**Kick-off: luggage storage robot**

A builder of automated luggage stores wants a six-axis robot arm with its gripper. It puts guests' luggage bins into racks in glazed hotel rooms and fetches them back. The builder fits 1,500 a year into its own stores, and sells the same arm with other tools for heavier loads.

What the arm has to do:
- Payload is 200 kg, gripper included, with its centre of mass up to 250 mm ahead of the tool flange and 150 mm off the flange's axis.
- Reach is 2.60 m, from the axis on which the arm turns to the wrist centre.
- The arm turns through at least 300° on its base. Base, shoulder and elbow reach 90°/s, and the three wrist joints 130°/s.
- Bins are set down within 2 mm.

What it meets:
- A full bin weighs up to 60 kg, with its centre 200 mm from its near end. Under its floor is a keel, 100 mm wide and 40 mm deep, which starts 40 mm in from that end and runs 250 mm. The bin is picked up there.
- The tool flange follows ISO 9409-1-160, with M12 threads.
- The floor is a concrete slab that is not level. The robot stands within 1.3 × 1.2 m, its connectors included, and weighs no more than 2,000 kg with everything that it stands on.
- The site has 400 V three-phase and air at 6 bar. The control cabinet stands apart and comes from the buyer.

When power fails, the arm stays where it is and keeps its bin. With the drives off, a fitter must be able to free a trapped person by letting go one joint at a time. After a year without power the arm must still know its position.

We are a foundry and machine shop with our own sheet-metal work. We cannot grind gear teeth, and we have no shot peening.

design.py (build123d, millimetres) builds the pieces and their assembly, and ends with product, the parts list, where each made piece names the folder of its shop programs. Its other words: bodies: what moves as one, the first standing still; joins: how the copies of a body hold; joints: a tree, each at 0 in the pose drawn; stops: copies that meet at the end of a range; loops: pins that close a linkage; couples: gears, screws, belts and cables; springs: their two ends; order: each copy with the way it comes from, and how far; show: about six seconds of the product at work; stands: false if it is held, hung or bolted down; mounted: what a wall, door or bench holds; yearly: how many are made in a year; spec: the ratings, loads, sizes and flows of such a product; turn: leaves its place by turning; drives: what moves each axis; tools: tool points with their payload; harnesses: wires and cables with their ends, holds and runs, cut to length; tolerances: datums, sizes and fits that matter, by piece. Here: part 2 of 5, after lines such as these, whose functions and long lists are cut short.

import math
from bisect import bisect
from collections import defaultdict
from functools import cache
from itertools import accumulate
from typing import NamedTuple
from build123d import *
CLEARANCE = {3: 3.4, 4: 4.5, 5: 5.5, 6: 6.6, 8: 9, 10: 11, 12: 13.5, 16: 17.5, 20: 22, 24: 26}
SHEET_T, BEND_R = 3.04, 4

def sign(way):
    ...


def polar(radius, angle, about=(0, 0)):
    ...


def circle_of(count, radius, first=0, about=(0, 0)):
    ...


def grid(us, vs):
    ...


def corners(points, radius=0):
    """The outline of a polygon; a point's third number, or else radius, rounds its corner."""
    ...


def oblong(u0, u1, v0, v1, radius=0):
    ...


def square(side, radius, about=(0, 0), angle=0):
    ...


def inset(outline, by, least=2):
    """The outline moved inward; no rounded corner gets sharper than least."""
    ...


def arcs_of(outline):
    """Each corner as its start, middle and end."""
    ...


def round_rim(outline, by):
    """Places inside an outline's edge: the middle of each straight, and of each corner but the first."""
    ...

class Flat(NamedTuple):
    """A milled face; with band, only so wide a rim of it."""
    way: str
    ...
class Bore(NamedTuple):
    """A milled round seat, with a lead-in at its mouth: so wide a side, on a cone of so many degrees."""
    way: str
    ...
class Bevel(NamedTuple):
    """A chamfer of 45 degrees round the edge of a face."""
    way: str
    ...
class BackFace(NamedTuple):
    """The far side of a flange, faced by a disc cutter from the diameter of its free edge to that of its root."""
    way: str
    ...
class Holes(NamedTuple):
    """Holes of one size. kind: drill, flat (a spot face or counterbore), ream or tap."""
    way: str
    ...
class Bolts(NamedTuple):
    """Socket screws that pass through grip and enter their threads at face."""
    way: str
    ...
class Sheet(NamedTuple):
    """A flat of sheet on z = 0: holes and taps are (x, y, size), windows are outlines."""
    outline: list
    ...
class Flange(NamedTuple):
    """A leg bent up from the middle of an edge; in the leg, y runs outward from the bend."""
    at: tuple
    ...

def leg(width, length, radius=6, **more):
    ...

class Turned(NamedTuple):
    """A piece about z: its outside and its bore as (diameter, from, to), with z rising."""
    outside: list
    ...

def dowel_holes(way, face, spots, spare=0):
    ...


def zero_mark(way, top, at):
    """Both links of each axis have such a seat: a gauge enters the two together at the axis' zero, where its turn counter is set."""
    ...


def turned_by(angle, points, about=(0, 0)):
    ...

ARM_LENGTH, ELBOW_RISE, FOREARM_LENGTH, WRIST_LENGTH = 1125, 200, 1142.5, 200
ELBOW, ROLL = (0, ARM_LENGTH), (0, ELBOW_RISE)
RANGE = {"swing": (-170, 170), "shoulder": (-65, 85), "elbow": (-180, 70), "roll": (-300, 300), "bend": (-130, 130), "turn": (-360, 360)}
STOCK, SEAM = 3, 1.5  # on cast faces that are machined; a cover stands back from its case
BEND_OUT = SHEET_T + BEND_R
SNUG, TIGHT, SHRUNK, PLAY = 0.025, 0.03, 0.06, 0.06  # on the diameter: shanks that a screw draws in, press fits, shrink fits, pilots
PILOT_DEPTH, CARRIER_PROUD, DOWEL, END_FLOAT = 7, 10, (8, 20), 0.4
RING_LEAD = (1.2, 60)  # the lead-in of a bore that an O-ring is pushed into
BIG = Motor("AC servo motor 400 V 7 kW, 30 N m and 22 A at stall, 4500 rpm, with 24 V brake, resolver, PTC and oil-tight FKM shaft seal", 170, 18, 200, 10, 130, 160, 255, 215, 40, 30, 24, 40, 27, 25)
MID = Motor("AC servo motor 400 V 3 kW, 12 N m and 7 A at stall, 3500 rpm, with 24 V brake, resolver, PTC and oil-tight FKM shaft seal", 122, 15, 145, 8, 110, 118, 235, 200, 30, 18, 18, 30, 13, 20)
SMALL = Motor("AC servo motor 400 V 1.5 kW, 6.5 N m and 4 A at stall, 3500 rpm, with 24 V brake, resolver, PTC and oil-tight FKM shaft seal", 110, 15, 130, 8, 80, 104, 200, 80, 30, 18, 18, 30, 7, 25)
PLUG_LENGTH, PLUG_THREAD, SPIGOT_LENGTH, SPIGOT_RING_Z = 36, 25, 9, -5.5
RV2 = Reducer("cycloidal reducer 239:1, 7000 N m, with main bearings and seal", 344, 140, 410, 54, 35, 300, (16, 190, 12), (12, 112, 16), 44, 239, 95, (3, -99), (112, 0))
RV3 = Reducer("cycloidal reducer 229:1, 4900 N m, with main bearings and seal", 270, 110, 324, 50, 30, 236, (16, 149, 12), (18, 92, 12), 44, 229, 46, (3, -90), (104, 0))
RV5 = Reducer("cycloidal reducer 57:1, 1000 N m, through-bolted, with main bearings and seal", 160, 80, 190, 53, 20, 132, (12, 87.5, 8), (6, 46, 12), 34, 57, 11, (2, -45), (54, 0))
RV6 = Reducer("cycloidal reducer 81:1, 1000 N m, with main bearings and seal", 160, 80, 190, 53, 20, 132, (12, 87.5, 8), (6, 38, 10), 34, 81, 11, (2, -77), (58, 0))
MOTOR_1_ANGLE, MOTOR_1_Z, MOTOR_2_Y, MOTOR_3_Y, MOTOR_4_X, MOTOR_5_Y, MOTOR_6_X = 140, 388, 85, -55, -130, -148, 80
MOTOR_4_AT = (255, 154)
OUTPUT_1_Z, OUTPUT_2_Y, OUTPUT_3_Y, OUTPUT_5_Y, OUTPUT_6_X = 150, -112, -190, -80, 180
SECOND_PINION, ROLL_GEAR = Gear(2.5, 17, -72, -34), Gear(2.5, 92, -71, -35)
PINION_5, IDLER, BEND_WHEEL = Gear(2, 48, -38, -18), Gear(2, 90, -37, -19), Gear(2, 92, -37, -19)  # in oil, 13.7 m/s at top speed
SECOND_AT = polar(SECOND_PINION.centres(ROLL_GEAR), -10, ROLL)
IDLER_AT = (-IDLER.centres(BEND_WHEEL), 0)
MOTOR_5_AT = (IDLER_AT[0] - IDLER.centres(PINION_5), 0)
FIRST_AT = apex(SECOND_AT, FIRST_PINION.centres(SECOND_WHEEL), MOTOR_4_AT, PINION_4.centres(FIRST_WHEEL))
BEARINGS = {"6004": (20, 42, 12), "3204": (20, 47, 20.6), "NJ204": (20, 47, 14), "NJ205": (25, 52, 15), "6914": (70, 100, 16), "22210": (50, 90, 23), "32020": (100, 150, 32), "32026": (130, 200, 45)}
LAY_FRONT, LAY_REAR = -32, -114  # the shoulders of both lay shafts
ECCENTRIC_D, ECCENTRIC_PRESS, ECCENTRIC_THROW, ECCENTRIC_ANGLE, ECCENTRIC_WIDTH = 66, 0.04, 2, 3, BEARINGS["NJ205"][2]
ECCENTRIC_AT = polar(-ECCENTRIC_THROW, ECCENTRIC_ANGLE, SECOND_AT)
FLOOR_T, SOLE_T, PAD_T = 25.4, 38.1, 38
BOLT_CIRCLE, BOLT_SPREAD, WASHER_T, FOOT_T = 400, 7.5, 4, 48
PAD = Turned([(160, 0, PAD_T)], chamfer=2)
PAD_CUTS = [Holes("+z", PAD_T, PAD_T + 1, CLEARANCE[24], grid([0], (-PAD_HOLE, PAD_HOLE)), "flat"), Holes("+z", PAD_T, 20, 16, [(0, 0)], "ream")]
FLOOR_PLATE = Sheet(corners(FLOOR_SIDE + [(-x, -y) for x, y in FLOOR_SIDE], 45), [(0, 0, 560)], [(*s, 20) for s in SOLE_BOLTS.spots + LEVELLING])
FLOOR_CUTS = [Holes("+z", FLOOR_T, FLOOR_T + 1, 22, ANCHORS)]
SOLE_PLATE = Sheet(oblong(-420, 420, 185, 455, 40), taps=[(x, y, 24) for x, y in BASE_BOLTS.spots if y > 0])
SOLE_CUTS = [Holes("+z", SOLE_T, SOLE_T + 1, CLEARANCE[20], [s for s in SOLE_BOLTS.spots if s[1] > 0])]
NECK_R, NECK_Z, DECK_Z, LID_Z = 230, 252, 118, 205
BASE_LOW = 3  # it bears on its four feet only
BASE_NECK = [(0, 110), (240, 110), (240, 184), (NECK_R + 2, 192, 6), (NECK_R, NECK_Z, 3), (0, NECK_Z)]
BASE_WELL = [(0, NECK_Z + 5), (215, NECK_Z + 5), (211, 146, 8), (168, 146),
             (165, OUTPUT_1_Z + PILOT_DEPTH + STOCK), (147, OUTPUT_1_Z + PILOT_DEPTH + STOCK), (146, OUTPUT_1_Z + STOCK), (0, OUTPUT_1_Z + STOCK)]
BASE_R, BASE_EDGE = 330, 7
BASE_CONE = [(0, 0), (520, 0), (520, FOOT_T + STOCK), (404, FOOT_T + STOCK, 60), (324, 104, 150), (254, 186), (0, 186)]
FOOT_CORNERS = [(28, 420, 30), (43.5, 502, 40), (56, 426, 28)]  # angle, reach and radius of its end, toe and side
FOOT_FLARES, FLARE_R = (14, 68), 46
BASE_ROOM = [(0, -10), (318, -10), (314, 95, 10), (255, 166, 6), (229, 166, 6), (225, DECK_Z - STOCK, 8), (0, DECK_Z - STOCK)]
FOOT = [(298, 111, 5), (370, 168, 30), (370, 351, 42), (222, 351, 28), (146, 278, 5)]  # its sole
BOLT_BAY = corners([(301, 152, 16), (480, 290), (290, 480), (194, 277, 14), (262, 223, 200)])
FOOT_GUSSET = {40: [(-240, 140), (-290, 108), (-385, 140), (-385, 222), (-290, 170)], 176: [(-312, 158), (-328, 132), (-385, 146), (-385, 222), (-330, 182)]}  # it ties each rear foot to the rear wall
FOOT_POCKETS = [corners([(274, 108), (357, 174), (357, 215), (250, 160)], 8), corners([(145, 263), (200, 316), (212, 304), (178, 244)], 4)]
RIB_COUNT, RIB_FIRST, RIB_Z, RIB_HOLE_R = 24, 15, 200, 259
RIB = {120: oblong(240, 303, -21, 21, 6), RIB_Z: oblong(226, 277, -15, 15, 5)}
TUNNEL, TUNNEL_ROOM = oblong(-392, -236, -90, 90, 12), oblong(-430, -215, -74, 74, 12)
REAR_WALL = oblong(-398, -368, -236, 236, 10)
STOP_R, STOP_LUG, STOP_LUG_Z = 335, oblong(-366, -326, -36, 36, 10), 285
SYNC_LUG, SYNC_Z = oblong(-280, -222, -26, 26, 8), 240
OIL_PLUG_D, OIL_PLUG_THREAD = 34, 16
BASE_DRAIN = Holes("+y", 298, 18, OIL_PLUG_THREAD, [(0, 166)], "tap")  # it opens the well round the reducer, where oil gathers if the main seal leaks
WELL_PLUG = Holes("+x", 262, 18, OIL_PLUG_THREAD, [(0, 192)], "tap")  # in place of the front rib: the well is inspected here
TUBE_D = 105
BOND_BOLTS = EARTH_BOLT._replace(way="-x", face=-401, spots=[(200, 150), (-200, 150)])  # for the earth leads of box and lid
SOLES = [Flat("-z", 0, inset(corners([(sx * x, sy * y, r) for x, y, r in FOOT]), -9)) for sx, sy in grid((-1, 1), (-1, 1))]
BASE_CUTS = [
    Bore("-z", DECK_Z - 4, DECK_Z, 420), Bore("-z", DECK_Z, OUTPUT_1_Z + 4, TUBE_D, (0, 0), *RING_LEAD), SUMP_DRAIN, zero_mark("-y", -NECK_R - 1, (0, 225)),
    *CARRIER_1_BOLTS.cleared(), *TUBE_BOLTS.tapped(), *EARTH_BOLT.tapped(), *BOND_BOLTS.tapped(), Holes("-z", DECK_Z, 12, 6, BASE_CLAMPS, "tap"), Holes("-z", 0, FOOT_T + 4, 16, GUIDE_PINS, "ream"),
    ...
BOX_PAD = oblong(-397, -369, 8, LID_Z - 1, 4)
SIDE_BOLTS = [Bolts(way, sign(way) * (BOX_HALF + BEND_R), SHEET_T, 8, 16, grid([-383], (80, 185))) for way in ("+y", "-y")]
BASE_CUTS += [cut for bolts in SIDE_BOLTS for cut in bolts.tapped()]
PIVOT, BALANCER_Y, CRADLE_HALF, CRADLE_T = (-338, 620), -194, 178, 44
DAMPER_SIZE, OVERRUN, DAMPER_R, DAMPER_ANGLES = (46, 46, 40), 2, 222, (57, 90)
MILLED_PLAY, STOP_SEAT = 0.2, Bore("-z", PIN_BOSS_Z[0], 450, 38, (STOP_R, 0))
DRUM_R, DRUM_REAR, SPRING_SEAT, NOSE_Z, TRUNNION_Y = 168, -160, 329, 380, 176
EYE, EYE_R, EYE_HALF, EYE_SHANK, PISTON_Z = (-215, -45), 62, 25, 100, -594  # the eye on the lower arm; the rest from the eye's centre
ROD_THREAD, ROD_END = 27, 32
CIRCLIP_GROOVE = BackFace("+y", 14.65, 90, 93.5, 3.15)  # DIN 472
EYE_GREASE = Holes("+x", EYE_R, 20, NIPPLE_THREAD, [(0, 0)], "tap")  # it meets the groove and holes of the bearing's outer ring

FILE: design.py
EYE_CUTS = [EYE_GREASE, *(Flat(way, sign(way) * EYE_HALF, oblong(-68, 68, -110, 68, 12)) for way in ("+y", "-y")), Flat("-z", -EYE_SHANK, square(76, 12)),
            Bore("+y", EYE_HALF, -11.5, 90, lead=1), Bore("+y", -11.5, -EYE_HALF - 0.5, 80), CIRCLIP_GROOVE, Holes("-z", -EYE_SHANK, 40, ROD_THREAD, [(0, 0)], "tap")]
EAR_HALF, SLOT_HALF = 69, 30
EYE_PIN = Turned([(50.02, -EAR_HALF + 1, EAR_HALF - 5), (66, EAR_HALF - 5, EAR_HALF)], chamfer=1)
EYE_SPACER = Turned([(60, 11.5, SLOT_HALF - 0.2)], [(50.2, 11.5, SLOT_HALF - 0.2)])
PIVOT_PIN = Turned([(40 - PLAY, TRUNNION_Y - 19, TRUNNION_Y + 0.2), (50 + SHRUNK, TRUNNION_Y + 0.2, CRADLE_HALF + CRADLE_T - 6), (82, CRADLE_HALF + CRADLE_T - 6, CRADLE_HALF + CRADLE_T)], chamfer=1)
EYE_PULLER, PIVOT_PULLER = (Holes("+z", pin.outside[-1][2], 26, 16, [(0, 0)], "tap") for pin in (EYE_PIN, PIVOT_PIN))  # to draw the pins when the balancer is changed

# ---------------------------------------------------------------- lower arm
ARM_PARTING, ARM_FACE, ARM_WALL = -225, -150, 12
ARM_ROWS = [  # z, rear x, front x, inner y, outer y
    (-208, -52, 52, -192, -256), (-186, -108, 108, -180, -266), (-140, -162, 163, -172, -280), (-75, -198, 201, -170, -298), (0, -203, 215, -170, -320),
    (170, -165, 222, -160, -360), (330, -134, 218, ARM_FACE, -385), (500, -140, 196, ARM_FACE, -392), (700, -158, 170, ARM_FACE, -392), (860, -167, 155, ARM_FACE, -385),
    (1010, -168, 158, -194, -368), (1125, -165, 165, -196, -340), (1185, -154, 154, -196, -320), (1235, -123, 123, -197, -298), (1268, -82, 82, -198, -276), (1282, -50, 50, -199, -262)]
HUBS = [((0, 0), OUTPUT_2_Y, 170, -150, 138), (ELBOW, OUTPUT_3_Y, 150, -222, 116)]  # centre, face, radius, floor and radius of the well
WINDOWS, WINDOW_R, WINDOW_RUN = [(22, 485), (4, 703)], 33, 16
ARM_PADS = grid((-50, 96), (405, 555))
ARM_CLAMPS = [(x, z) for x, z in ARM_PADS if z > 500] + grid((-40, 50), [810])
ARM_INNER_TAPS, ARM_OUTER_TAPS = Holes("+y", ARM_FACE + 10, 34, 6, ARM_CLAMPS, "tap"), Holes("-y", -392, 22, 8, ARM_CLAMPS, "tap")  # for the holders of a hose package
EAR = [(*EYE, 58), (-130, -95, 20), (-160, 75, 20)]
EYE_SLOT = corners([(-152, 30), (-144, -80), (-112, -150), (-50, -270), (-330, -270), (-330, 130), (-205, 130)], 20)
DAMPER_BOSS, DAMPER_Y = corners([(95, 120), (168, 196), (160, 255), (85, 302), (-10, 315), (-48, 252), (-30, 150)], 16), -112
ELBOW_DAMPER_R, ELBOW_DAMPER_ANGLES, ELBOW_DAMPER_Y = 206, (248, 281), -175
ELBOW_BOSS = corners([(-124, 905), (-20, 880), (84, 890), (74, 966), (-104, 968)], 14)
DAMPER_SEATS = [((0, 0), DAMPER_R, DAMPER_ANGLES, DAMPER_Y), (ELBOW, ELBOW_DAMPER_R, ELBOW_DAMPER_ANGLES, ELBOW_DAMPER_Y)]
DAMPER_BOLTS = [Bolts("+y", floor, 20, 8, 35, [polar(r, a, axis) for a in angles]) for axis, r, angles, floor in DAMPER_SEATS]
# Each pair of dampers backs onto a cast block between them, which takes the blow; the screws only keep them in place
ABUTMENT_H = 36
ABUTMENTS = [(corners([p for a, s in zip(angles, (1, -1)) for p in turned_by(a, [(r + s * side * 21, s * (DAMPER_SIZE[1] / 2 - STOCK)) for side in (-1, 1)], axis)], 3), floor) for axis, r, angles, floor in DAMPER_SEATS]
DAMPER_POCKETS = [Flat("+y", floor, corners(turned_by(a, [(r + u, s * v) for u, v in ((-36, -34), (36, -34), (36, DAMPER_SIZE[1] / 2), (-36, DAMPER_SIZE[1] / 2))], axis), 11), DAMPER_SIZE[2])
                  for axis, r, angles, floor in DAMPER_SEATS for a, s in zip(angles, (1, -1))]
ARM_PAD_SIZE, ARM_PAD_BOLTS = (56, 44, 18), Bolts("+x", 172, 8, 8, 20, [(-240, 755)])  # the arm rests on this pad when it is laid down for transport or repair
ARM_SEAM = (3, 11)  # the raised band along the parting: height, half width
CARRIER_2_BOLTS = Bolts("-y", OUTPUT_2_Y, 35, 16, 60, RV2.carrier_spots(first=15))
CARRIER_3_BOLTS = Bolts("-y", OUTPUT_3_Y, 29, 12, 50, RV3.carrier_spots(ELBOW, 10))
CLAMP_POST, CLAMP_PAIR, BRACKET_FOOT = 30, (-24, 24), grid((-18, 18), [-22])
BRACKET_BACK = CLAMP_POST + BEND_OUT  # from the axis to the start of a cable bracket's bend
CABLE_BRACKET = Sheet(corners([(-36, -36, 6), (36, -36, 6), (36, 0), (-36, 0)]), [(*s, CLEARANCE[6]) for s in BRACKET_FOOT], flanges=[Flange((0, 0), 90, 72, 90, leg(72, 118, taps=[(x, 105, 6) for x in CLAMP_PAIR]))])
HUB_BRACKET_BOLTS = [Bolts("-y", floor + STOCK, SHEET_T, 6, 16, [(x + u, z + s * (v - BRACKET_BACK)) for u, v in BRACKET_FOOT]) for ((x, z), _, _, floor, _), s in zip(HUBS, (1, -1))]
EYE_BORE = Bore("+y", BALANCER_Y + EAR_HALF + 1, BALANCER_Y - EAR_HALF + 4, 50, EYE)
# The cored slot clears the rod on both sides. In it each ear has a pad round the pin, faced through the pin's bore, for the spacers to bear on
ROD_ROOM, EYE_PAD_D, PAD_CUT = 5, 64, 6
EYE_PAD_FACES = [BackFace("+y", BALANCER_Y + y, EYE_BORE.d, EYE_PAD_D + 2 * STOCK, PAD_CUT, EYE) for y in (SLOT_HALF, PAD_CUT - SLOT_HALF)]
EYE_LOCK = Holes("-x", EYE[0] - 58, 36, 10, [(BALANCER_Y - 47, EYE[1])], "tap")
ARM_CUTS = [
    *(cut for r, (at, face, radius, _, _) in zip((RV2, RV3), HUBS) for cut in r.seat("+y", face, 2 * radius + 4, at)), zero_mark("+x", 172, (-140, 0)), zero_mark("-x", -168, (ARM_PARTING, ARM_LENGTH)),
    Bore("-y", EYE_BORE.floor - 40, EYE_BORE.floor + 1, 68, EYE), EYE_BORE, *EYE_PAD_FACES, EYE_LOCK,
    *DAMPER_POCKETS, *(cut for b in DAMPER_BOLTS for cut in b.tapped()), ARM_INNER_TAPS, ARM_OUTER_TAPS, *ARM_PAD_BOLTS.tapped(),
    *CARRIER_2_BOLTS.cleared(4), *CARRIER_3_BOLTS.cleared(4), *(Bore("-y", floor - 1, floor + STOCK, 170, at) for at, _, _, floor, _ in HUBS), *(cut for b in HUB_BRACKET_BOLTS for cut in b.tapped())]

# ---------------------------------------------------------------- arm house and axis 4
DISC = [(0, -125), (180, -125, 4), (177, -62, 18), (0, -60)]
HOUSE_WEB = corners([(-150, 20), (120, -120), (195, 20, 80), (262, 110), (262, 215), (-150, 215)], 16)
HOUSE_FRONT, CASE_WALL_X, CASE_X, GEAR_COVER_X, HOUSE_TOP = 275, -160, -200, -278, 324
BARREL = [(0, -150), (122, -150), (108, -100, 60), (108, 100, 80), (128, 170, 40), (128, HOUSE_FRONT + STOCK, 6), (0, HOUSE_FRONT + STOCK)]
BARREL_ROOM = [(0, -170), (68, -170), (68, -112), (94, -95, 20), (94, 110, 30), (108, 165, 10), (92, 185), (92, 290), (0, 290)]
CASE_CORNERS = [(150, 66, 45), (228, 92, 56), (272, 140, 58), (272, 234, 58)]
GEAR_CASE = [(*ROLL, 140), *CASE_CORNERS]
GEAR_ROOM = [(*ROLL, 121), (150, 88, 45), (222, 106, 48), (262, 146, 48), (260, 230, 48)]
# Case and cover both fall away toward the motor's side. Rows: x, and how far the outline is drawn in at the forearm and at that side
CASE_ROWS = [(CASE_X - STOCK, 0, 0), (-184, 1, 1), (-168, 2, 3), (-156, 5, 9), (-147, 10, 19), (-142, 16, 30)]
GEAR_COVER_ROWS = [(CASE_X + STOCK, SEAM, SEAM), (-242, 4, 4), (GEAR_COVER_X + 2, 18, 40)]
GEAR_COVER_ROOM = [(CASE_X + 30, 2, 2), (CASE_X + STOCK, 0, 0), (-240, 2, 2), (GEAR_COVER_X + 15, 7, 20)]
MOTOR_4_BLOCK = [(-190, 12), (-166, -1), (MOTOR_4_X + STOCK, 0)]  # it carries the motor's flange on, and runs out into the case
CASE_LUG = Holes("+y", 264, 14, 10, [(-184, 34)], "tap")  # on a square boss, for a hose holder
TOP_PAD = oblong(-105, 135, -45, 66, 14)
HOUSE_CLAMP_PAD, HOUSE_CLAMP_Z = oblong(185, 272, -50, 50, 14), 334
HOUSE_CLAMPS = grid((205, 253), [-20])
ELBOW_STOP_ENDS = [angle + end + s * OVERRUN for angle, end, s in zip(ELBOW_DAMPER_ANGLES, RANGE["elbow"], (-1, 1))]
ELBOW_STOP = corners([p for angle, s in zip(ELBOW_STOP_ENDS, (-1, 1))  # the lug that strikes the dampers of axis 3
                      for p in (*turned_by(angle, [(ELBOW_DAMPER_R + s * side * 22, s * DAMPER_SIZE[1] / 2) for side in (-1, 1)]), polar(ELBOW_DAMPER_R - 8 + s * 14, sum(ELBOW_STOP_ENDS) / 2 - 180))], 4)
ELBOW_STOP_Y = -156
GUSSET, GUSSET_X = corners([(-80, -15), (-62, -15), (35, 98), (35, 115), (-80, 140)], 3), (140, 156)
CASE_3_BOLTS = Bolts("-y", OUTPUT_3_Y + RV3.flange_from + RV3.flange_t, RV3.flange_t, 12, 50, RV3.case_spots())
MOTOR_3_BOLTS, MOTOR_4_BOLTS = BIG.bolts("+y", MOTOR_3_Y, thread=12), MID.bolts("+x", MOTOR_4_X, MOTOR_4_AT)  # one hole of motor 4 opens into a bearing seat: its thread locker holds the oil
GEAR_COVER_BOLTS = Bolts("-x", CASE_X, 20, 8, 35, [*(polar(130.5, a, ROLL) for a in (90, 150, 210, 255)), (150, 32), (285, 86), (319, 152), (318, 244), (190, 297)])
GEAR_COVER_PINS = [(319, 198), (100, 313)]
SHELF_BOLTS = Bolts("+z", HOUSE_TOP, SHEET_T, 8, 16, grid((-80, 110), [36]))
ELBOW_BRACKET_BOLTS = Bolts("+y", MOTOR_3_Y, SHEET_T, 8, 16, grid((-60, 0, 55), [-136]))
REAR_BEARING_X, FRONT_BEARING_X, FRONT_SEAL_X = -158, 200, 255
HOUSE_OIL = Holes("+x", -142, 22, OIL_PLUG_THREAD, [(150, 66), (165, 260)], "tap")
ELBOW_OIL = Holes("+y", -61, 20, 10, [(-105, 60), (-102, -70)], "tap")
COVER_OIL = Holes("-x", GEAR_COVER_X + 2, 20, OIL_PLUG_THREAD, [(160, 80), (150, 250)], "tap")
ROLL_SEATS = [Bore("-x", CASE_WALL_X - 1, REAR_BEARING_X + BEARINGS["32020"][2], BEARINGS["32020"][1], ROLL), Bore("+x", FRONT_SEAL_X, FRONT_BEARING_X, BEARINGS["32026"][1], ROLL, 1)]
LAY_SEATS = [(FIRST_AT, "NJ204"), (SECOND_AT, "NJ205")]
LAY_BORES = [(BEARINGS["NJ204"][1], FIRST_AT), (ECCENTRIC_D, ECCENTRIC_AT)]


def lay_seats(way, top, shoulder):
    """The seats of both lay shafts in one wall, each relieved behind its inner ring."""
    floors = [MOTOR_4_X + shoulder - sign(way) * BEARINGS[n][2] for _, n in LAY_SEATS]
    return [cut for (at, n), bore, floor in zip(LAY_SEATS, LAY_BORES, floors) for cut in (Bore(way, top, floor, *bore), Bore(way, top, floor - sign(way) * 1.5, BEARINGS[n][1] - 6, at))]


HOUSE_CUTS = [
    Bore("-y", -126, CASE_3_BOLTS.face, RV3.flange + 2), Bore("-y", CASE_3_BOLTS.face, OUTPUT_3_Y + RV3.length + 2, RV3.body, (0, 0), *RING_LEAD), *CASE_3_BOLTS.tapped(),
    zero_mark("-x", -179, (-100, 0)), zero_mark("-z", ELBOW_RISE - 128, (258, 0)),
    Flat("+y", MOTOR_3_Y, oblong(-90, 90, -160, 86, 6)), BIG.seat("+y", MOTOR_3_Y), *MOTOR_3_BOLTS.tapped(), *ELBOW_BRACKET_BOLTS.tapped(),
    Flat("-x", CASE_X, inset(GEAR_CASE, -6), band=40), *GEAR_COVER_BOLTS.tapped(), Holes("-x", CASE_X, 10, 8, GEAR_COVER_PINS, "ream"),
    *lay_seats("-x", CASE_WALL_X - 1, LAY_FRONT),
    Bore("+x", HOUSE_FRONT + 4, HOUSE_FRONT, 262, ROLL), Bore("+x", HOUSE_FRONT, FRONT_SEAL_X, 210, ROLL, 1),
    Flat("+x", MOTOR_4_X, square(MID.flange + 16, 16, MOTOR_4_AT)), MID.seat("+x", MOTOR_4_X, MOTOR_4_AT), Holes("+x", MOTOR_4_X - SPIGOT_LENGTH - 1, 22, 36, [MOTOR_4_AT], "flat"), *MOTOR_4_BOLTS.tapped(22),
    Flat("+z", HOUSE_TOP, inset(TOP_PAD, -12)), *SHELF_BOLTS.tapped(), Holes("+z", HOUSE_CLAMP_Z, 12, 6, HOUSE_CLAMPS, "tap"), HOUSE_OIL, ELBOW_OIL, CASE_LUG]
CAP_R, CAP_DEPTH, CAP_WALL = 118, 88, 3
CAP_BOLTS = Bolts("-x", GEAR_COVER_X, CAP_WALL, 5, 10, circle_of(3, 108, 60, ROLL))
TAIL_BRACKET = Sheet(corners([(-28, -36, 6), (28, -36, 6), (28, 0), (-28, 0)]), CABLE_BRACKET.holes, flanges=[Flange((0, 0), 90, 56, 90, leg(56, 32, taps=[(0, 20, 6)]))])
TAIL_POST = 50
TAIL_BRACKET_BOLTS = Bolts("-x", GEAR_COVER_X, SHEET_T, 6, 10, [(u, ELBOW_RISE + v - TAIL_POST - BEND_OUT) for u, v in BRACKET_FOOT])
COVER_CLAMP, COVER_CLAMP_Z = (-226, 210), 20
GEAR_COVER_CUTS = [
    Flat("+x", CASE_X, inset(GEAR_CASE, -22), band=56), Holes("+x", CASE_X, 12, 8, GEAR_COVER_PINS, "ream"),
    *lay_seats("+x", MOTOR_4_X + LAY_REAR + 1, LAY_REAR - END_FLOAT),
    Bore("-x", GEAR_COVER_X - 4, GEAR_COVER_X, 250, ROLL), Bore("-x", GEAR_COVER_X, GEAR_COVER_X + 12, 110, ROLL, 1), GEAR_COVER_BOLTS.cleared(GEAR_COVER_BOLTS.head - GEAR_COVER_X, 21)[0], *GEAR_COVER_BOLTS.from_thread_side(), *CAP_BOLTS.tapped(), *TAIL_BRACKET_BOLTS.tapped(),
    Holes("-z", COVER_CLAMP_Z - 4, 4, 20, [COVER_CLAMP], "flat"), Holes("-z", COVER_CLAMP_Z, 12, 6, [COVER_CLAMP], "tap"), COVER_OIL]

# ---------------------------------------------------------------- forearm, along z from above axis 3
SHAFT_END, WRIST_FACE, WRIST_R = 285, 650, 118
NUT_Z = MOTOR_4_X + ROLL_GEAR.z0
SHAFT_SHOULDER = -120
# The ring is ground to measure, for 0.05 of preload on the taper bearings; the nut clamps gear, cone and ring solid against the shoulder
PRELOAD_RING = Turned([(114, REAR_BEARING_X + BEARINGS["32020"][2], SHAFT_SHOULDER)], [(100.2, REAR_BEARING_X + BEARINGS["32020"][2], SHAFT_SHOULDER)])
ROLL_SHRUNK = 0.09  # the roll gear is shrunk on (H6/t6), and its key shares the peaks
FOREARM_SHAFT = Turned([(85, -283, -222), (90, -222, NUT_Z - 4), (87, NUT_Z - 4, NUT_Z + 1), (95 + ROLL_SHRUNK, NUT_Z + 1, REAR_BEARING_X + 1), (100.02, REAR_BEARING_X + 1, SHAFT_SHOULDER), (110, SHAFT_SHOULDER, 195),
                        (130.02, 195, 245), (180, 245, SHAFT_END)], [(64, -283, SHAFT_END)], 1)  # a piece of its own, as the whole forearm is longer than the lathe
FOREARM_TUBE = [(0, 276.5), (113, 276.5), (112, 330, 100), (95, 500, 400), (95, 628, 3), (WRIST_R, 629), (WRIST_R, WRIST_FACE + 8.5), (0, WRIST_FACE + 8.5)]
FOREARM_ROOM = [(0, 220), (45, 220), (45, 310), (101, 310, 10), (85, 500, 300), (85, 615, 10), (78, 630), (78, 720), (0, 720)]
FOREARM_PAD_Z, FOREARM_PAD_X, FOREARM_BOSS_X = 560, 101, 50
SHAFT_BOLTS = Bolts("+z", SHAFT_END, 22, 12, 45, circle_of(10, 62, 18))
WRIST_BOLTS = Bolts("-z", WRIST_FACE, 18, 10, 35, circle_of(12, 107, 15))
WRIST_PILOT, SHAFT_PIN, WRIST_PIN = 180, [(62, 0)], [(107, 0)]
SHAFT_CUTS = [*SHAFT_BOLTS.tapped(), dowel_holes("+z", SHAFT_END, SHAFT_PIN)]
FOREARM_CUTS = [Bore("-z", 276, 281, 232), Bore("-z", 281, SHAFT_END, 180 + MILLED_PLAY, lead=0.5), BackFace("-z", SHAFT_BOLTS.head, 90, 148), BackFace("+z", WRIST_BOLTS.head, 2 * WRIST_R, 196),
                *WRIST_BOLTS.from_thread_side(), *SHAFT_BOLTS.from_thread_side(), dowel_holes("-z", SHAFT_END, SHAFT_PIN, 1), dowel_holes("+z", WRIST_FACE, WRIST_PIN), zero_mark("-y", -113, (0, 296)),
                Holes("+x", FOREARM_PAD_X, FOREARM_PAD_X - FOREARM_BOSS_X + 2, 6, [(0, FOREARM_PAD_Z)], "tap")]

# ---------------------------------------------------------------- wrist
FORK_REAR = WRIST_FACE - FOREARM_LENGTH
FORK_LEFT, FORK_RIGHT, CHEEK_LEFT, CHEEK_RIGHT, THROAT_X = 160, -170, 104, -110, -232


def fork_section(nose, waist, rear, half):
    """The wrist seen from the side: its radius on axis 5, its half height at the idler, its rear end, and its half height there."""
    return [(0, 0, nose), (IDLER_AT[0], waist - 600, 600), (rear + 62, half - 62, 62), (rear + 62, 62 - half, 62), (IDLER_AT[0], 600 - waist, 600)]


FORK_ROWS = {FORK_RIGHT - STOCK: (116, 113, -440, 95), -135: (116, 113, -442, 95), -75: (108, 111, -462, 101), 0: (102, 117, -480, 116), 75: (94, 104, -464, 101), 125: (90, 99, -450, 96), FORK_LEFT + STOCK: (90, 98, -448, 95)}
FORK_SIDE, CABLE_SIDE = fork_section(*FORK_ROWS[FORK_RIGHT - STOCK]), fork_section(*FORK_ROWS[FORK_LEFT + STOCK])
FORK_NECK = [(0, FORK_REAR - STOCK), (WRIST_R, FORK_REAR - STOCK), (WRIST_R + 3, -420, 300), (100, -250), (0, -250)]
FORK_ROOM = {y: oblong(rear, -244, -half, half, 36) for y, rear, half in ((-124, -425, 82), (-70, -448, 91), (0, -462, 105), (70, -450, 91), (128, -425, 76))}
CABLE_ROOM_Y, GEAR_ROOM_Y = 116, -160
CABLE_COVER_Y, BEND_COVER_Y, RIM_SCREWS = 200, -208, 8.5
CABLE_COVER_BOLTS = Bolts("+y", FORK_LEFT, 8, 6, 20, round_rim(CABLE_SIDE, RIM_SCREWS) + [polar(CABLE_SIDE[0][2] - RIM_SCREWS, a) for a in (-50, 50)])


def round_bend_cover(by):
    return round_rim(FORK_SIDE, by) + [polar(FORK_SIDE[0][2] - by, a) for a in range(-90, 91, 30)]


BEND_COVER_BOLTS = Bolts("-y", FORK_RIGHT, 14, 6, 25, round_bend_cover(RIM_SCREWS))
BEND_COVER_PINS = [(-265, 98), (-50, -106)]
CASE_5_BOLTS = Bolts("-y", OUTPUT_5_Y - RV5.flange_from, RV5.flange_t, 8, 35, RV5.case_spots())
CARRIER_5_BOLTS = Bolts("-y", OUTPUT_5_Y, 55, 12, 70, RV5.carrier_spots(first=30))
PLATE_T = MOTOR_5_Y - GEAR_ROOM_Y
MOTOR_5_BOLTS = MID.bolts("+y", MOTOR_5_Y, MOTOR_5_AT, thread=10)
MOTOR_PLATE = corners([(MOTOR_5_AT[0] + x, s * z) for s in (1, -1) for x, z in ((98, 78), (-72, 78), (-97, 42))[::s]], 14)
MOTOR_WINDOW = square(145, 16, MOTOR_5_AT)

PLATE_BOLTS = Bolts("-y", MOTOR_5_Y, 6, 8, 20, [(MOTOR_5_AT[0] + x, s * z) for x, z in ((-85, 30), (85, 60)) for s in (1, -1)])
MOTOR_PLATE_CUTS = [MID.seat("+y", MOTOR_5_Y, MOTOR_5_AT, PLATE_T + 0.5), *MOTOR_5_BOLTS.tapped(15), *PLATE_BOLTS.cleared(PLATE_T - PLATE_BOLTS.grip)]
SUPPORT_BEARING_Y, SUPPORT_BALL = 112, 8  # its outer ring floats, 1 off the floor of its seat
SUPPORT_BOSS = [(0, 0, 78), (-56, 76, 6), (-56, -76, 6)]  # it fills the nose of the cable room, and leaves no groove for the lead to wedge in
CHEEK_CLAMP = Holes("+y", CABLE_ROOM_Y + 6, 10, 6, [(-222, 52)], "tap")
FORK_CUTS = [
    Flat("-y", FORK_RIGHT, inset(FORK_SIDE, -6), band=36), Bore("-y", GEAR_ROOM_Y - 1, CASE_5_BOLTS.face, RV5.flange + 2), Bore("-y", CASE_5_BOLTS.face, CHEEK_RIGHT + 1, RV5.body, (0, 0), *RING_LEAD), *CASE_5_BOLTS.tapped(26),
    Flat("-y", MOTOR_5_Y, inset(MOTOR_PLATE, -0.05), MOTOR_5_Y - FORK_RIGHT + 1, 30), Flat("-y", -120, MOTOR_WINDOW, 29, 20), *PLATE_BOLTS.tapped(),
    zero_mark("+z", 116, (0, -124)), Bore("-y", GEAR_ROOM_Y - STOCK - 1, GEAR_ROOM_Y, 76, IDLER_AT), Holes("-y", GEAR_ROOM_Y, 32, 20, [IDLER_AT], "ream"),
    *BEND_COVER_BOLTS.tapped(), Holes("-y", FORK_RIGHT, 10, 8, BEND_COVER_PINS, "ream"),
    Flat("+y", FORK_LEFT, inset(CABLE_SIDE, -6), band=36), *CABLE_COVER_BOLTS.tapped(), Bore("+y", 131, SUPPORT_BEARING_Y - 1, BEARINGS["6914"][1]), dowel_holes("-x", FORK_REAR, WRIST_PIN, 1), CHEEK_CLAMP,
    Bore("-x", FORK_REAR - 4, FORK_REAR, 256), Bore("-x", FORK_REAR, FORK_REAR + 5, WRIST_PILOT, lead=0.5), *WRIST_BOLTS._replace(way="-x", face=FORK_REAR).tapped()]
COVER_TAPS = grid([-135], (-35, 35))  # for tool cable holders
CABLE_COVER_CUTS = [Flat("-y", FORK_LEFT, inset(CABLE_SIDE, -6), band=36), *CABLE_COVER_BOLTS.cleared(32, 18), Holes("+y", CABLE_COVER_Y, 12, 10, COVER_TAPS, "tap"),
                    Holes("+y", CABLE_COVER_Y, 11, 6, [(x + 24, z) for x, z in COVER_TAPS], "tap")]
BEND_OIL = Holes("-y", BEND_COVER_Y + 3, 19, 10, grid([-388], (-42, 42)), "tap")  # filler and drain of axis 5
COVER_PLAQUE = [(-215, 0, 26), (-135, 0, 26)]
# The heads' seats open outward, and leave 8 of wall to the cored room. Round wheel and idler that wall is milled, from the dowels' set-up: 2 off the teeth and 5 thick at least
HEAD_SEAT_D, BEND_ROOM_INSET, TIP_ROOM = 14, 22, 2
BEND_COVER_CUTS = [Flat("+y", FORK_RIGHT, inset(FORK_SIDE, -6), band=36), Holes("+y", FORK_RIGHT, 11, 8, BEND_COVER_PINS, "ream"), Bore("+y", -187, -200 - END_FLOAT, BEARINGS["6004"][1]), Bore("+y", -200, -201.5, 36),
                   *(Bore("+y", FORK_RIGHT, MOTOR_5_Y + gear.z0 - TIP_ROOM, gear.blank[0] + 2 * TIP_ROOM, at) for gear, at in ((BEND_WHEEL, (0, 0)), (IDLER, IDLER_AT))),
                   Holes("-y", BEND_COVER_Y, BEND_COVER_BOLTS.head - BEND_COVER_Y, HEAD_SEAT_D, round_bend_cover(HEAD_SEAT_D / 2), "flat"), *BEND_COVER_BOLTS.cleared(), BEND_OIL]
TILT_LEFT, TILT_FRONT = 100, OUTPUT_6_X - RV6.flange_from - RV6.flange_t
TILT_SIDE = [(0, 0, 72), (84, -60, 12), (84, 60, 12)]
TILT_PAD, TILT_PAD_Z = oblong(-18, 60, -54, -28, 5), 79
TILT_NOSE = [(0, 40), (70, 40), (76, 78, 10), (98, 86, 6), (98, TILT_FRONT + STOCK), (0, TILT_FRONT + STOCK)]
CASE_6_BOLTS = Bolts("+x", TILT_FRONT, RV6.flange_t, 8, 30, RV6.case_spots())
MOTOR_6_BOLTS = SMALL.bolts("-x", MOTOR_6_X)
SUPPORT_SHAFT = Turned([(62 + SHRUNK, 64, TILT_LEFT), (70.01, TILT_LEFT, 128), (78, 128, 138)], [(46, 64, 138)], 1)
# The lead of motor 6 is clamped on this shaft, and takes axis 5 like a clock spring: a coil of 1.75 turns, which winds and unwinds in the long cable room
CARRIER_CLAMP = Holes("+z", SUPPORT_SHAFT.outside[-1][2], 10, 6, [(-30, 0)], "tap")
# The plug of motor 6 has a long coupling sleeve, whose hexagon stands free in front of this shaft: it is turned and drawn from the cable room
SLEEVE_D, SLEEVE_BORE, SLEEVE_FLATS, SLEEVE_GRIP = 34, 30, 36, 14
SLEEVE_LENGTH = SUPPORT_SHAFT.outside[-1][2] + 1 - (SMALL.body / 2 + 6)
TURN_OIL = [Holes(way, sign(way) * 98, 14, 10, [(94, 0)], "tap") for way in ("+z", "-z")]  # filler and drain of axis 6
# The two dampers of axis 5 back onto a rib on the tilt housing's left side. Past the ends of the range they meet a lug inside the fork's cheek
BEND_DAMPER_SIZE, BEND_DAMPER_R, BEND_DAMPER_ANGLE = (28, 24, 22), 67, 20
BEND_DAMPER_Y, BEND_DAMPER_HALF = TILT_LEFT - BEND_DAMPER_SIZE[2], BEND_DAMPER_SIZE[1] / 2
BEND_DAMPER_BOLTS = Bolts("+y", BEND_DAMPER_Y, 11, 6, 20, [polar(BEND_DAMPER_R, s * BEND_DAMPER_ANGLE) for s in (1, -1)])


def between_dampers(angle, beyond, inner, outer):
    """An outline symmetric about x, between two radii; its flanks lie so far beyond the lines at this angle."""
    flank = turned_by(angle, [(inner, beyond), (outer, beyond)])
    return corners(flank + [(x, -z) for x, z in flank[::-1]], 3)


BEND_PAD, BEND_RIB = (between_dampers(BEND_DAMPER_ANGLE, beyond, 40, outer) for beyond, outer in ((BEND_DAMPER_HALF, 100), (STOCK - BEND_DAMPER_HALF, 92)))
BEND_STOP, BEND_STOP_Y = between_dampers(BEND_DAMPER_ANGLE + RANGE["bend"][1] + OVERRUN, BEND_DAMPER_HALF, 53, 86), BEND_DAMPER_Y + 5
BEND_POCKET = [(BEND_DAMPER_R + side * (BEND_DAMPER_SIZE[0] / 2 + 1), v) for side, v in ((-1, 22), (1, 22), (1, -BEND_DAMPER_HALF), (-1, -BEND_DAMPER_HALF))]
BEND_POCKETS = [Flat("+y", BEND_DAMPER_Y, corners(turned_by(s * BEND_DAMPER_ANGLE, [(u, s * v) for u, v in BEND_POCKET]), 6), BEND_DAMPER_SIZE[2]) for s in (1, -1)]
TORQUE_ARM_Y = -41
TORQUE_ARM_BOLTS = Bolts("+z", TILT_PAD_Z, SHEET_T, 6, 16, grid((-4, 36), [TORQUE_ARM_Y]))
TILT_CUTS = [*TORQUE_ARM_BOLTS.tapped(20), *TURN_OIL, *(plug._replace(depth=60, d=6, kind="drill") for plug in TURN_OIL), zero_mark("+z", 73, (0, -66)), zero_mark("+y", 98, (98, 0)),
             Bore("+x", TILT_FRONT + 4, TILT_FRONT, 204), Bore("+x", TILT_FRONT, OUTPUT_6_X - RV6.length - 1, RV6.body, (0, 0), *RING_LEAD), Bore("+x", OUTPUT_6_X - RV6.length - 1, MOTOR_6_X - 4, SMALL.spigot), *CASE_6_BOLTS.tapped(),
             Holes("-x", MOTOR_6_X - STOCK, STOCK, 20, MOTOR_6_BOLTS.spots, "flat"), *MOTOR_6_BOLTS.tapped(22),
             *RV5.seat("-y", OUTPUT_5_Y, 152), *CARRIER_5_BOLTS.tapped(23), Bore("+y", TILT_LEFT + 4, TILT_LEFT, 110), Bore("+y", TILT_LEFT, 59, 62, lead=1),
             *BEND_POCKETS, *BEND_DAMPER_BOLTS.tapped()]
# The tool flange is ISO 9409-1-160-11-M12, with its 100 H7 pilot and 12 H7 dowel hole
DISC_T = WRIST_LENGTH - OUTPUT_6_X
TOOL_PILOT, UNION_T, ADAPTER_T, HEAD_SUNK = 100, 30, 22, 12
ADAPTER_Z = UNION_T + ADAPTER_T
TOOL_DISC = Turned([(200, -DISC_T - PILOT_DEPTH, 0)], [(RV6.carrier, -DISC_T - PILOT_DEPTH, -DISC_T), (40, -DISC_T, -8), (TOOL_PILOT, -8, 0)], 1)
CENTRING_RING = Turned([(TOOL_PILOT - PLAY, -8, 5)], [(93, -8, 5)])
DISC_BOLTS = Bolts("+z", -DISC_T, 5, 10, 20, RV6.carrier_spots(first=30))
ADAPTER_BOLTS = Bolts("+z", 0, ADAPTER_Z - HEAD_SUNK, 12, 60, circle_of(6, 80))
FLANGE_PIN = (0, 80)
DISC_CUTS = [*DISC_BOLTS.cleared(10), *ADAPTER_BOLTS._replace(spots=[polar(80, a) for a in range(120, 450, 30)]).tapped(DISC_T + PILOT_DEPTH + 4), Holes("+z", 0, 12, 12, [FLANGE_PIN], "ream"),
             dowel_holes("-z", -DISC_T, RV6.pin_spots()), zero_mark("+x", 100, (0, -16))]

# ---------------------------------------------------------------- tool: z out of the flange, x to the left, y up
# Air and the jaw signal cross axis 6 in a rotary union behind the adapter plate. An arm on the tilt housing holds its ring, where the conduit ends
UNION_D, UNION_SEAT, UNION_LIP, UNION_FLOAT = 218, 184, 3, 0.05
UNION_SHAFT = Turned([(196, 0, UNION_LIP - UNION_FLOAT), (UNION_SEAT - PLAY, UNION_LIP - UNION_FLOAT, UNION_T - UNION_LIP + UNION_FLOAT), (196, UNION_T - UNION_LIP + UNION_FLOAT, UNION_T),
                      (TOOL_PILOT - PLAY, UNION_T, ADAPTER_Z - 1)])
UNION_PIN_HOLES = [Holes("-z", 0, 13, 12, [FLANGE_PIN], "ream"), Holes("+z", UNION_T, 12, 12, [FLANGE_PIN], "ream")]
UNION_RING = Turned([(UNION_D, UNION_LIP, UNION_T - UNION_LIP)], [(UNION_SEAT, UNION_LIP, UNION_T - UNION_LIP)], 1)
UNION_PORT_X, TORQUE_ARM_WIDTH, TORQUE_ARM_RISE, TORQUE_ARM_KNEE = 140, 26, 21, 54
UNION_BLOCK, UNION_LUG = corners([(98, -18), (UNION_PORT_X, -18), (UNION_PORT_X, 84), (60, 84)], 3), oblong(TORQUE_ARM_Y - 21, TORQUE_ARM_Y + 21, 88, 109, 3)
UNION_AIR_Y, UNION_SOCKET_Y, PUSH_IN = {"A": 72, "B": 50}, 10, (14, 18)  # push-in fittings for 8 mm hose: diameter and height
UNION_SLOT = oblong(TORQUE_ARM_Y - TORQUE_ARM_WIDTH / 2 - 0.4, TORQUE_ARM_Y + TORQUE_ARM_WIDTH / 2 + 0.4, TILT_PAD_Z + TORQUE_ARM_RISE - 1, TILT_PAD_Z + TORQUE_ARM_RISE + SHEET_T + 1)
CRANK_RUN, CRANK_RISE = ((2 * BEND_R + SHEET_T) * share for share in (math.sqrt(0.5), 1 - math.sqrt(0.5)))  # of two bends of 45 degrees
TORQUE_ARM_SLOPE = (TORQUE_ARM_RISE - CRANK_RISE) * math.sqrt(2)
TORQUE_ARM_TONGUE = leg(TORQUE_ARM_WIDTH, round(WRIST_LENGTH + UNION_LIP + 15 - TORQUE_ARM_KNEE - CRANK_RUN - TORQUE_ARM_RISE + CRANK_RISE), 3)
TORQUE_ARM = Sheet(corners([(x, TORQUE_ARM_Y + s * TORQUE_ARM_WIDTH / 2, r) for s in (1, -1) for x, r in ((-16, 4), (TORQUE_ARM_KNEE, 0))[::s]]), TORQUE_ARM_BOLTS.punched(),
                   flanges=[Flange((TORQUE_ARM_KNEE, TORQUE_ARM_Y), 0, TORQUE_ARM_WIDTH, 45,
                                   leg(TORQUE_ARM_WIDTH, TORQUE_ARM_SLOPE, 0, flanges=[Flange((0, TORQUE_ARM_SLOPE), 90, TORQUE_ARM_WIDTH, -45, TORQUE_ARM_TONGUE)]))])
TOOL_BRACKET_BOLTS = Bolts("-z", UNION_LIP, SHEET_T, 6, 16, grid([126], (-8, 12)))
ADAPTER_SIDE = [(108, -125), (140, -93), (140, 20), (54, 102)]
ADAPTER = corners(ADAPTER_SIDE + [(-x, y) for x, y in ADAPTER_SIDE[::-1]], 30)
GRIPPER_Y, GRIPPER_SIZE, JAW_Z, JAW_STROKE = -50, (280, 116, 80), 137, 15
GRIPPER_BOLTS = Bolts("-z", ADAPTER_Z, ADAPTER_T - HEAD_SUNK, 12, 40, [(s * x, GRIPPER_Y + y) for s in (-1, 1) for x, y in ((124, 18), (112, -40))])
GRIPPER_THREAD = 33
ADAPTER_CUTS = [*ADAPTER_BOLTS._replace(face=UNION_T, grip=ADAPTER_T - HEAD_SUNK).cleared(HEAD_SUNK), *GRIPPER_BOLTS.cleared(HEAD_SUNK), Holes("-z", UNION_T, 13, 12, [FLANGE_PIN], "ream"),
                Bore("-z", UNION_T, ADAPTER_Z + 0.5, TOOL_PILOT + MILLED_PLAY, lead=0.5), Bevel("+z", ADAPTER_Z, ADAPTER, 1), Bevel("-z", UNION_T, ADAPTER, 3)]
JAW_T, JAW_LOW = 92, -135
JAW = [(38, JAW_LOW, 6), (118, JAW_LOW, 8), (152, -96, 30), (152, 6, 16), (86, 6, 24), (38, -46, 30)]
JAW_BACK = JAW_Z - 3  # a slot in its back takes the base jaw, and with it the twist of the grip
JAW_BOLTS = Bolts("+z", JAW_Z, 40, 12, 60, grid((78, 120), [GRIPPER_Y]))
PRONG_X, PRONG_HALF, PRONG_ROOT_HALF, PRONG_T, PRONG_TIP = 78, 30, 37, 30, 515
PRONG_SIDE = [(PRONG_ROOT_HALF, JAW_Z, 6), (PRONG_ROOT_HALF, JAW_Z + JAW_T + 4, 12), (PRONG_HALF, JAW_Z + JAW_T + 34, 12), (PRONG_HALF, PRONG_TIP - 14, 4), (PRONG_HALF - 8, PRONG_TIP, 4)]
PRONG = corners(PRONG_SIDE + [(-x, z, r) for x, z, r in PRONG_SIDE[::-1]])
PRONG_BOLTS = Bolts("-y", JAW_LOW, 17, 12, 40, grid((-18, 18), (JAW_Z + 18, JAW_Z + 72)))
STUDS = grid([JAW_LOW - PRONG_T / 2], range(294, 500, 62))
STUD = Turned([(10 - PLAY, -12, 0), (19, 0, 4)], chamfer=1)
PRONG_CUTS = {way: [*PRONG_BOLTS.cleared(13), Holes(way, sign(way) * PRONG_HALF, 13, 10, STUDS, "ream"), Bevel("-y", JAW_LOW - PRONG_T, PRONG, 2), Bevel("+y", JAW_LOW, PRONG, 2)] for way in ("+x", "-x")}
TOOL_BRACKET = Sheet(corners([(-108, -18, 6), (-188, -18), (-188, 22), (-108, 22, 6)]), [(-x, y, d) for x, y, d in TOOL_BRACKET_BOLTS.punched()], flanges=[Flange((-188, 2), 180, 40, 90, leg(40, 56, 12, taps=[(0, 42, 6)]))])

# ---------------------------------------------------------------- brackets of the hose package
PLATE_X, PLATE_MID = 80, -198  # the connector plate under the elbow
ELBOW_AIR, ELBOW_USER, ELBOW_SPARE = (-46, 55), (0, 150), [(-50, 100), (-52, 205), (42, 62)]  # up from the plate's middle, out from its bend
ELBOW_PASSAGES = [(-50, 145), (0, 100)]
GUARD_SPOTS, GUARD_Y, GUARD_Z = grid((35, 61), [162]), 140, -150
PLATE_Y, GUARD_X = MOTOR_3_Y + BEND_OUT, PLATE_X - SHEET_T
ELBOW_BRACKET = Sheet(
    corners([(PLATE_X, -122), (-195, -116, 200), (-322, -108, 6), (-322, -146, 6), (-362, -180, 6), (-415, -180, 4), (-415, -198), (-355, -198), (-312, -162, 8), (-238, -162, 4), (-200, -186, 60), (10, -208, 80), (58, -274, 10), (PLATE_X, -274)]),
    ELBOW_BRACKET_BOLTS.punched(),
    flanges=[Flange((PLATE_X, PLATE_MID), 0, 152, -90, Sheet(corners([(-76, 0), (76, 0), (76, 240, 10), (28, 240, 10), (28, 188, 6), (-76, 188, 6)]),
                                                             [(-u, v, PLUG_THREAD + 0.5) for u, v in (ELBOW_AIR, ELBOW_USER, *ELBOW_SPARE, *ELBOW_PASSAGES)] + [(-u, v, CLEARANCE[5]) for u, v in GUARD_SPOTS])),
             Flange((-274, -162), -90, 56, -90, leg(56, 72, windows=[oblong(-17, 17, y - 4, y + 4, 3) for y in (20, 38, 56)])),  # slots for hose straps
             Flange((-385, -198), -90, 60, -90, leg(60, 40, holes=[(x, 24, 9) for x in (-15, 15)]))])
PLUG_GUARD_BOLTS = Bolts("-x", PLATE_X + BEND_R, SHEET_T, 5, 16, [(PLATE_Y + v, PLATE_MID + u) for u, v in GUARD_SPOTS])
PLUG_GUARD = Sheet(corners([(-12, -215, 12), (GUARD_X, -215), (GUARD_X, -118), (-12, -118, 12)]), [(x, z, 5) for x, z in grid((4, 56), (-138, -178))],
                   flanges=[Flange((GUARD_X, GUARD_Z), 0, 50, 90, leg(50, 32, holes=[(GUARD_Z - z, GUARD_Y - BEND_OUT - y, d) for y, z, d in PLUG_GUARD_BOLTS.punched()]))])
SHELF_Z, SHELF_Y, SHELF_MID = 380, 62, 15
SHELF_RISE = SHELF_Z - HOUSE_TOP - BEND_OUT - BEND_R
JUNCTION_BOX, JUNCTION_H = oblong(-72, 92, 76, 150, 6), 78
JUNCTION_BOLTS = Bolts("+z", SHELF_Z + SHEET_T, 4, 5, 16, grid((-81, 101), [113]))
VALVE, VALVE_H = oblong(122, 166, 84, 140, 3), 32
VALVE_BOLTS = Bolts("+z", SHELF_Z + SHEET_T, VALVE_H, 4, 40, grid([144], (92, 132)))
SHELF_TOP = Sheet(corners([(-115, 0), (115, 0), (115, 8), (160, 8, 4), (160, 86, 6), (-115, 86, 6)]), flanges=[Flange((160, 40), 0, 26, -30, leg(26, 72, taps=[(0, 60, 6)]))],
                  holes=[(x - SHELF_MID, y - SHELF_Y - BEND_OUT - BEND_R, d) for b in (JUNCTION_BOLTS, VALVE_BOLTS) for x, y, d in b.punched()])
SHELF = Sheet(corners([(-100, 15, 6), (130, 15, 6), (130, SHELF_Y), (-100, SHELF_Y)]), SHELF_BOLTS.punched(),
              flanges=[Flange((SHELF_MID, SHELF_Y), 90, 230, 90, leg(230, SHELF_RISE, 0, flanges=[Flange((0, SHELF_RISE), 90, 230, -90, SHELF_TOP)]))])


# ---------------------------------------------------------------- features
def point(axis, level, u=0, v=0):
    return Vector({"x": (level, u, v), "y": (u, level, v), "z": (u, v, level)}[axis[-1]])


def direction(way):
    return point(way, sign(way))


def on_face(way, level, at=(0, 0), turn=0):
    """A place on a face, with z along way and x along the face's first coordinate."""
    return Plane(point(way, level, *at), point(way, 0, 1, 0), direction(way)).location * Rot(0, 0, turn)


def wire(axis, level, outline):
    arcs, edges = [[point(axis, level, *p) for p in arc] for arc in arcs_of(outline)], []
    for arc, after, corner in zip(arcs, arcs[1:] + arcs[:1], outline):
        edges += [Edge.make_three_point_arc(*arc)] if corner[2] else []
        edges += [Edge.make_line(arc[2], after[0])] if (after[0] - arc[2]).length > 1e-6 else []
    return Wire(edges)


def prism(axis, outline, a, b):
    return Solid.extrude(Face(wire(axis, a, outline)), point(axis, b - a))


def lofted(axis, sections, edges=(0, 0), ruled=True):
    """A solid through {level: outline}; edges: the radii round its first and last face."""
    solid = Solid.make_loft([wire(axis, level, outline) for level, outline in sections.items()], ruled)
    for level, radius in zip((list(sections)[0], list(sections)[-1]), edges):
        if radius:
            solid = solid.fillet(radius, [e for e in solid.edges() if all(abs((e @ f).dot(point(axis, 1)) - level) < 1e-4 for f in (0, 0.5, 1))])
    return solid


def slab(axis, outline, levels, edges=(0, 0)):
    """A drafted or crowned block: the outline, drawn in by (level, inset)."""
    return lofted(axis, {level: inset(outline, by, max(edges) + 2) for level, by in levels}, edges)


def rod(axis, d, a, b, at=(0, 0)):
    return Solid.make_cylinder(d / 2, abs(b - a), Plane(on_face("+" + axis[-1], min(a, b), at)))


def spun(axis, profile, at=(0, 0)):
    """A solid of revolution from (radius, level) or (radius, level, fillet)."""
    return on_face("+" + axis[-1], 0, at) * Solid.revolve(Face(wire("y", 0, corners(profile))), 360, Axis.Z)


def boss(axis, d, root, top, at=(0, 0), edge=2):
    """A round boss with draft."""
    return spun(axis, [(0, root), (d / 2 + abs(top - root) * 0.035, root), (d / 2, top, edge), (0, top)], at)


def blend(shape, radius):
    """Adds a shape to the casting in hand, with a fillet where they meet."""
    add(shape)
    fillet(edges(Select.NEW), radius)


def ring(outer, inner, z0, z1):
    return spun("z", [(inner / 2, z0), (outer / 2, z0), (outer / 2, z1), (inner / 2, z1)])


def hexagon(flats):
    return corners(circle_of(6, flats / math.sqrt(3)))


def lathed(shape):
    outside = shape.line()
    return spun("z", outside + (shape.line(inner=True)[::-1] or [(0, outside[-1][1]), (0, outside[0][1])]))


def cutters(cut):
    """The solids that a machining operation takes away."""
    s = sign(cut.way)
    if isinstance(cut, Flat):
        return [prism(cut.way, cut.outline, cut.floor, cut.floor + s * cut.depth)]
    if isinstance(cut, Bore):
        mouth = [(cut.d / 2, cut.top - s * cut.lead_depth)] if cut.lead else []
        return [spun(cut.way, [(0, cut.floor), (cut.d / 2, cut.floor), *mouth, (cut.d / 2 + cut.lead, cut.top), (0, cut.top)], cut.at)]
    if isinstance(cut, Bevel):
        rim = prism(cut.way, inset(cut.outline, -0.5), cut.floor, cut.top)
        block = prism(cut.way, cut.outline, cut.floor - s, cut.top)
        return [rim - block.chamfer(cut.width, None, block.faces().sort_by(Axis((0, 0, 0), direction(cut.way)))[-1].edges())]
    if isinstance(cut, BackFace):
        edge = cut.edge + math.copysign(4, cut.edge - cut.root)
        return [spun(cut.way, [(d / 2, cut.face - s * down) for d, down in ((edge, 0), (cut.root, 0), (cut.root, cut.width), (edge, cut.width))], cut.at)]
    drill, deep = cut.drilled()
    tip = 0 if cut.kind == "flat" or drill > 25 else drill / 2 / math.tan(math.radians(59))
    steps = [(0, 0), (cut.d / 2, 0), (cut.d / 2, cut.depth)] + ([(drill / 2, down) for down in sorted({cut.depth, deep})] if drill < cut.d else []) + [(0, deep + tip)]
    return [spun(cut.way, [(r, cut.top - s * down) for r, down in steps], at) for at in cut.spots]


def machined(blank, cuts):
    with BuildPart() as piece:
        add(blank)
        if cuts:
            add([solid for cut in cuts for solid in cutters(cut)], mode=Mode.SUBTRACT, clean=False)
    return piece.part


def flange_root(flange):
    return Pos(*flange.at) * Rot(0, 0, flange.heading - 90)


def flange_place(flange):
    """Where a leg lies after bending, on its parent flat."""
    hinge = flange.t + flange.radius if flange.angle > 0 else -flange.radius
    return flange_root(flange) * Pos(0, 0, hinge) * Rot(flange.angle, 0, 0) * Pos(0, 0, -hinge)


def folded(sheet, t=SHEET_T):
    legs = [flange_place(f) * folded(f.leg, t) for f in sheet.flanges]
    with BuildPart() as piece:
        extrude(Face(wire("z", 0, sheet.outline)), t, dir=(0, 0, 1))
        for opening in [rod("z", d, 0, t, (x, y)) for x, y, d in sheet.holes + sheet.taps] + [prism("z", w, 0, t) for w in sheet.windows]:
            add(opening, mode=Mode.SUBTRACT)
        for f, bent in zip(sheet.flanges, legs):
            hinge = Axis((0, 0, t + f.radius), (1, 0, 0)) if f.angle > 0 else Axis((0, 0, -f.radius), (-1, 0, 0))
            add(flange_root(f) * Solid.revolve(Face(wire("y", 0, oblong(-f.width / 2, f.width / 2, 0, t))), abs(f.angle), hinge))
            add(bent)
    return piece.part


def eased(rows, count):
    """Rows at even steps, on curves through the given ones that never overshoot them."""
    steps = [math.hypot(b[0] - a[0], max(abs(v - u) for u, v in zip(a[1:], b[1:]))) for a, b in zip(rows, rows[1:])]
    rates = [[(v - u) / h for u, v in zip(a, b)] for a, b, h in zip(rows, rows[1:], steps)]
    slopes = [rates[0], *([2 * p * q / (p + q) if p * q > 0 else 0 for p, q in zip(a, b)] for a, b in zip(rates, rates[1:])), rates[-1]]
    run, out = [0, *accumulate(steps)], []
    for i in range(count):
        s = i * run[-1] / (count - 1)
        k = min(bisect(run, s), len(steps)) - 1
        t, h = (s - run[k]) / steps[k], steps[k]
        out.append([(1 + 2 * t) * (1 - t) ** 2 * a + t * (1 - t) ** 2 * h * p + t * t * (3 - 2 * t) * b + t * t * (t - 1) * h * q for a, b, p, q in zip(rows[k], rows[k + 1], slopes[k], slopes[k + 1])])
    return out


# ---------------------------------------------------------------- floor plates and base
def make_floor_plate():
    return machined(folded(FLOOR_PLATE, FLOOR_T), FLOOR_CUTS)


def make_sole_plate():
    return machined(folded(SOLE_PLATE, SOLE_T), SOLE_CUTS)


def make_foot_pad():
    return machined(lathed(PAD), PAD_CUTS)


def base_outline():
    flares = [(*polar(BASE_R + FLARE_R + 0.2, angle), -FLARE_R) for angle in FOOT_FLARES]
    quarter = [flares[0], *((*polar(reach - r, angle), r) for angle, reach, r in FOOT_CORNERS), flares[1]]
    return [arc for sx, sy in ((1, 1), (-1, 1), (-1, -1), (1, -1)) for arc in [(0, 0, BASE_R), *((sx * x, sy * y, r) for x, y, r in quarter[::sx * sy])]]


def at_each_foot(shape):
    return [Rot(0, 0, angle) * side for side in (shape, shape.mirror(Plane.XZ)) for angle in (0, 180)]


@cache
def base_casting():
    gusset = lofted("z", {z: corners(p, 6) for z, p in FOOT_GUSSET.items()}, (0, 4))
    with BuildPart() as base:
        add(prism("z", base_outline(), BASE_LOW, NECK_Z))
        add(spun("z", BASE_CONE), mode=Mode.INTERSECT)
        fillet(edges(Select.NEW), BASE_EDGE)
        add([gusset, gusset.mirror(Plane.XZ)])
        add(at_each_foot(slab("z", BOLT_BAY, [(FOOT_T + STOCK, 0), (190, -9)], (6, 0))), mode=Mode.SUBTRACT)
        add(at_each_foot(slab("z", corners(FOOT), [(-STOCK, 0), (BASE_LOW + 1, -1)])))
        add([pocket for outline in FOOT_POCKETS for pocket in at_each_foot(slab("z", outline, [(-10, 0), (FOOT_T - 16, 2)]))], mode=Mode.SUBTRACT)
        add(spun("z", BASE_NECK))
        add(spun("z", BASE_WELL), mode=Mode.SUBTRACT)
        with PolarLocations(0, RIB_COUNT - 1, RIB_FIRST, 360 - RIB_FIRST):
            add(lofted("z", RIB, (0, 2)))
        add(slab("z", TUNNEL, [(BASE_LOW, 0), (LID_Z - 2, 5)], (0, 4)))
        add(slab("z", REAR_WALL, [(BASE_LOW, 0), (LID_Z + STOCK, 4)]))
        add([slab("y", BOX_PAD, [(bolts.face - sign(bolts.way) * 20, 0), (bolts.face, 1)]) for bolts in SIDE_BOLTS])
        add([boss("x", 22, -390, BOND_BOLTS.face, at) for at in BOND_BOLTS.spots])
        add(slab("z", STOP_LUG, [(LID_Z - 10, 0), (STOP_LUG_Z, 3)], (0, 4)))
        add(slab("z", SYNC_LUG, [(170, 0), (SYNC_Z, 2)], (0, 3)))
        add(boss("y", OIL_PLUG_D + 2, 258, BASE_DRAIN.top, BASE_DRAIN.spots[0], 1))
        add(boss("x", OIL_PLUG_D + 2, NECK_R - 6, WELL_PLUG.top, WELL_PLUG.spots[0], 1))
        add(spun("z", BASE_ROOM) - rod("y", 22, 0, BASE_R, BASE_DRAIN.spots[0]), mode=Mode.SUBTRACT)
        add(slab("z", TUNNEL_ROOM, [(-10, 0), (DECK_Z + 8, 4)], (0, 5)), mode=Mode.SUBTRACT)
        add(slab("z", oblong(-372, -262, -66, 66, 14), [(DECK_Z, 0), (LID_Z - 20, 2)], (0, 8)), mode=Mode.SUBTRACT)
        add(boss("z", TUBE_D - 12, DECK_Z - 10, OUTPUT_1_Z + 10), mode=Mode.SUBTRACT)
    return base.part


def make_base():
    return machined(base_casting(), SOLES + BASE_CUTS)
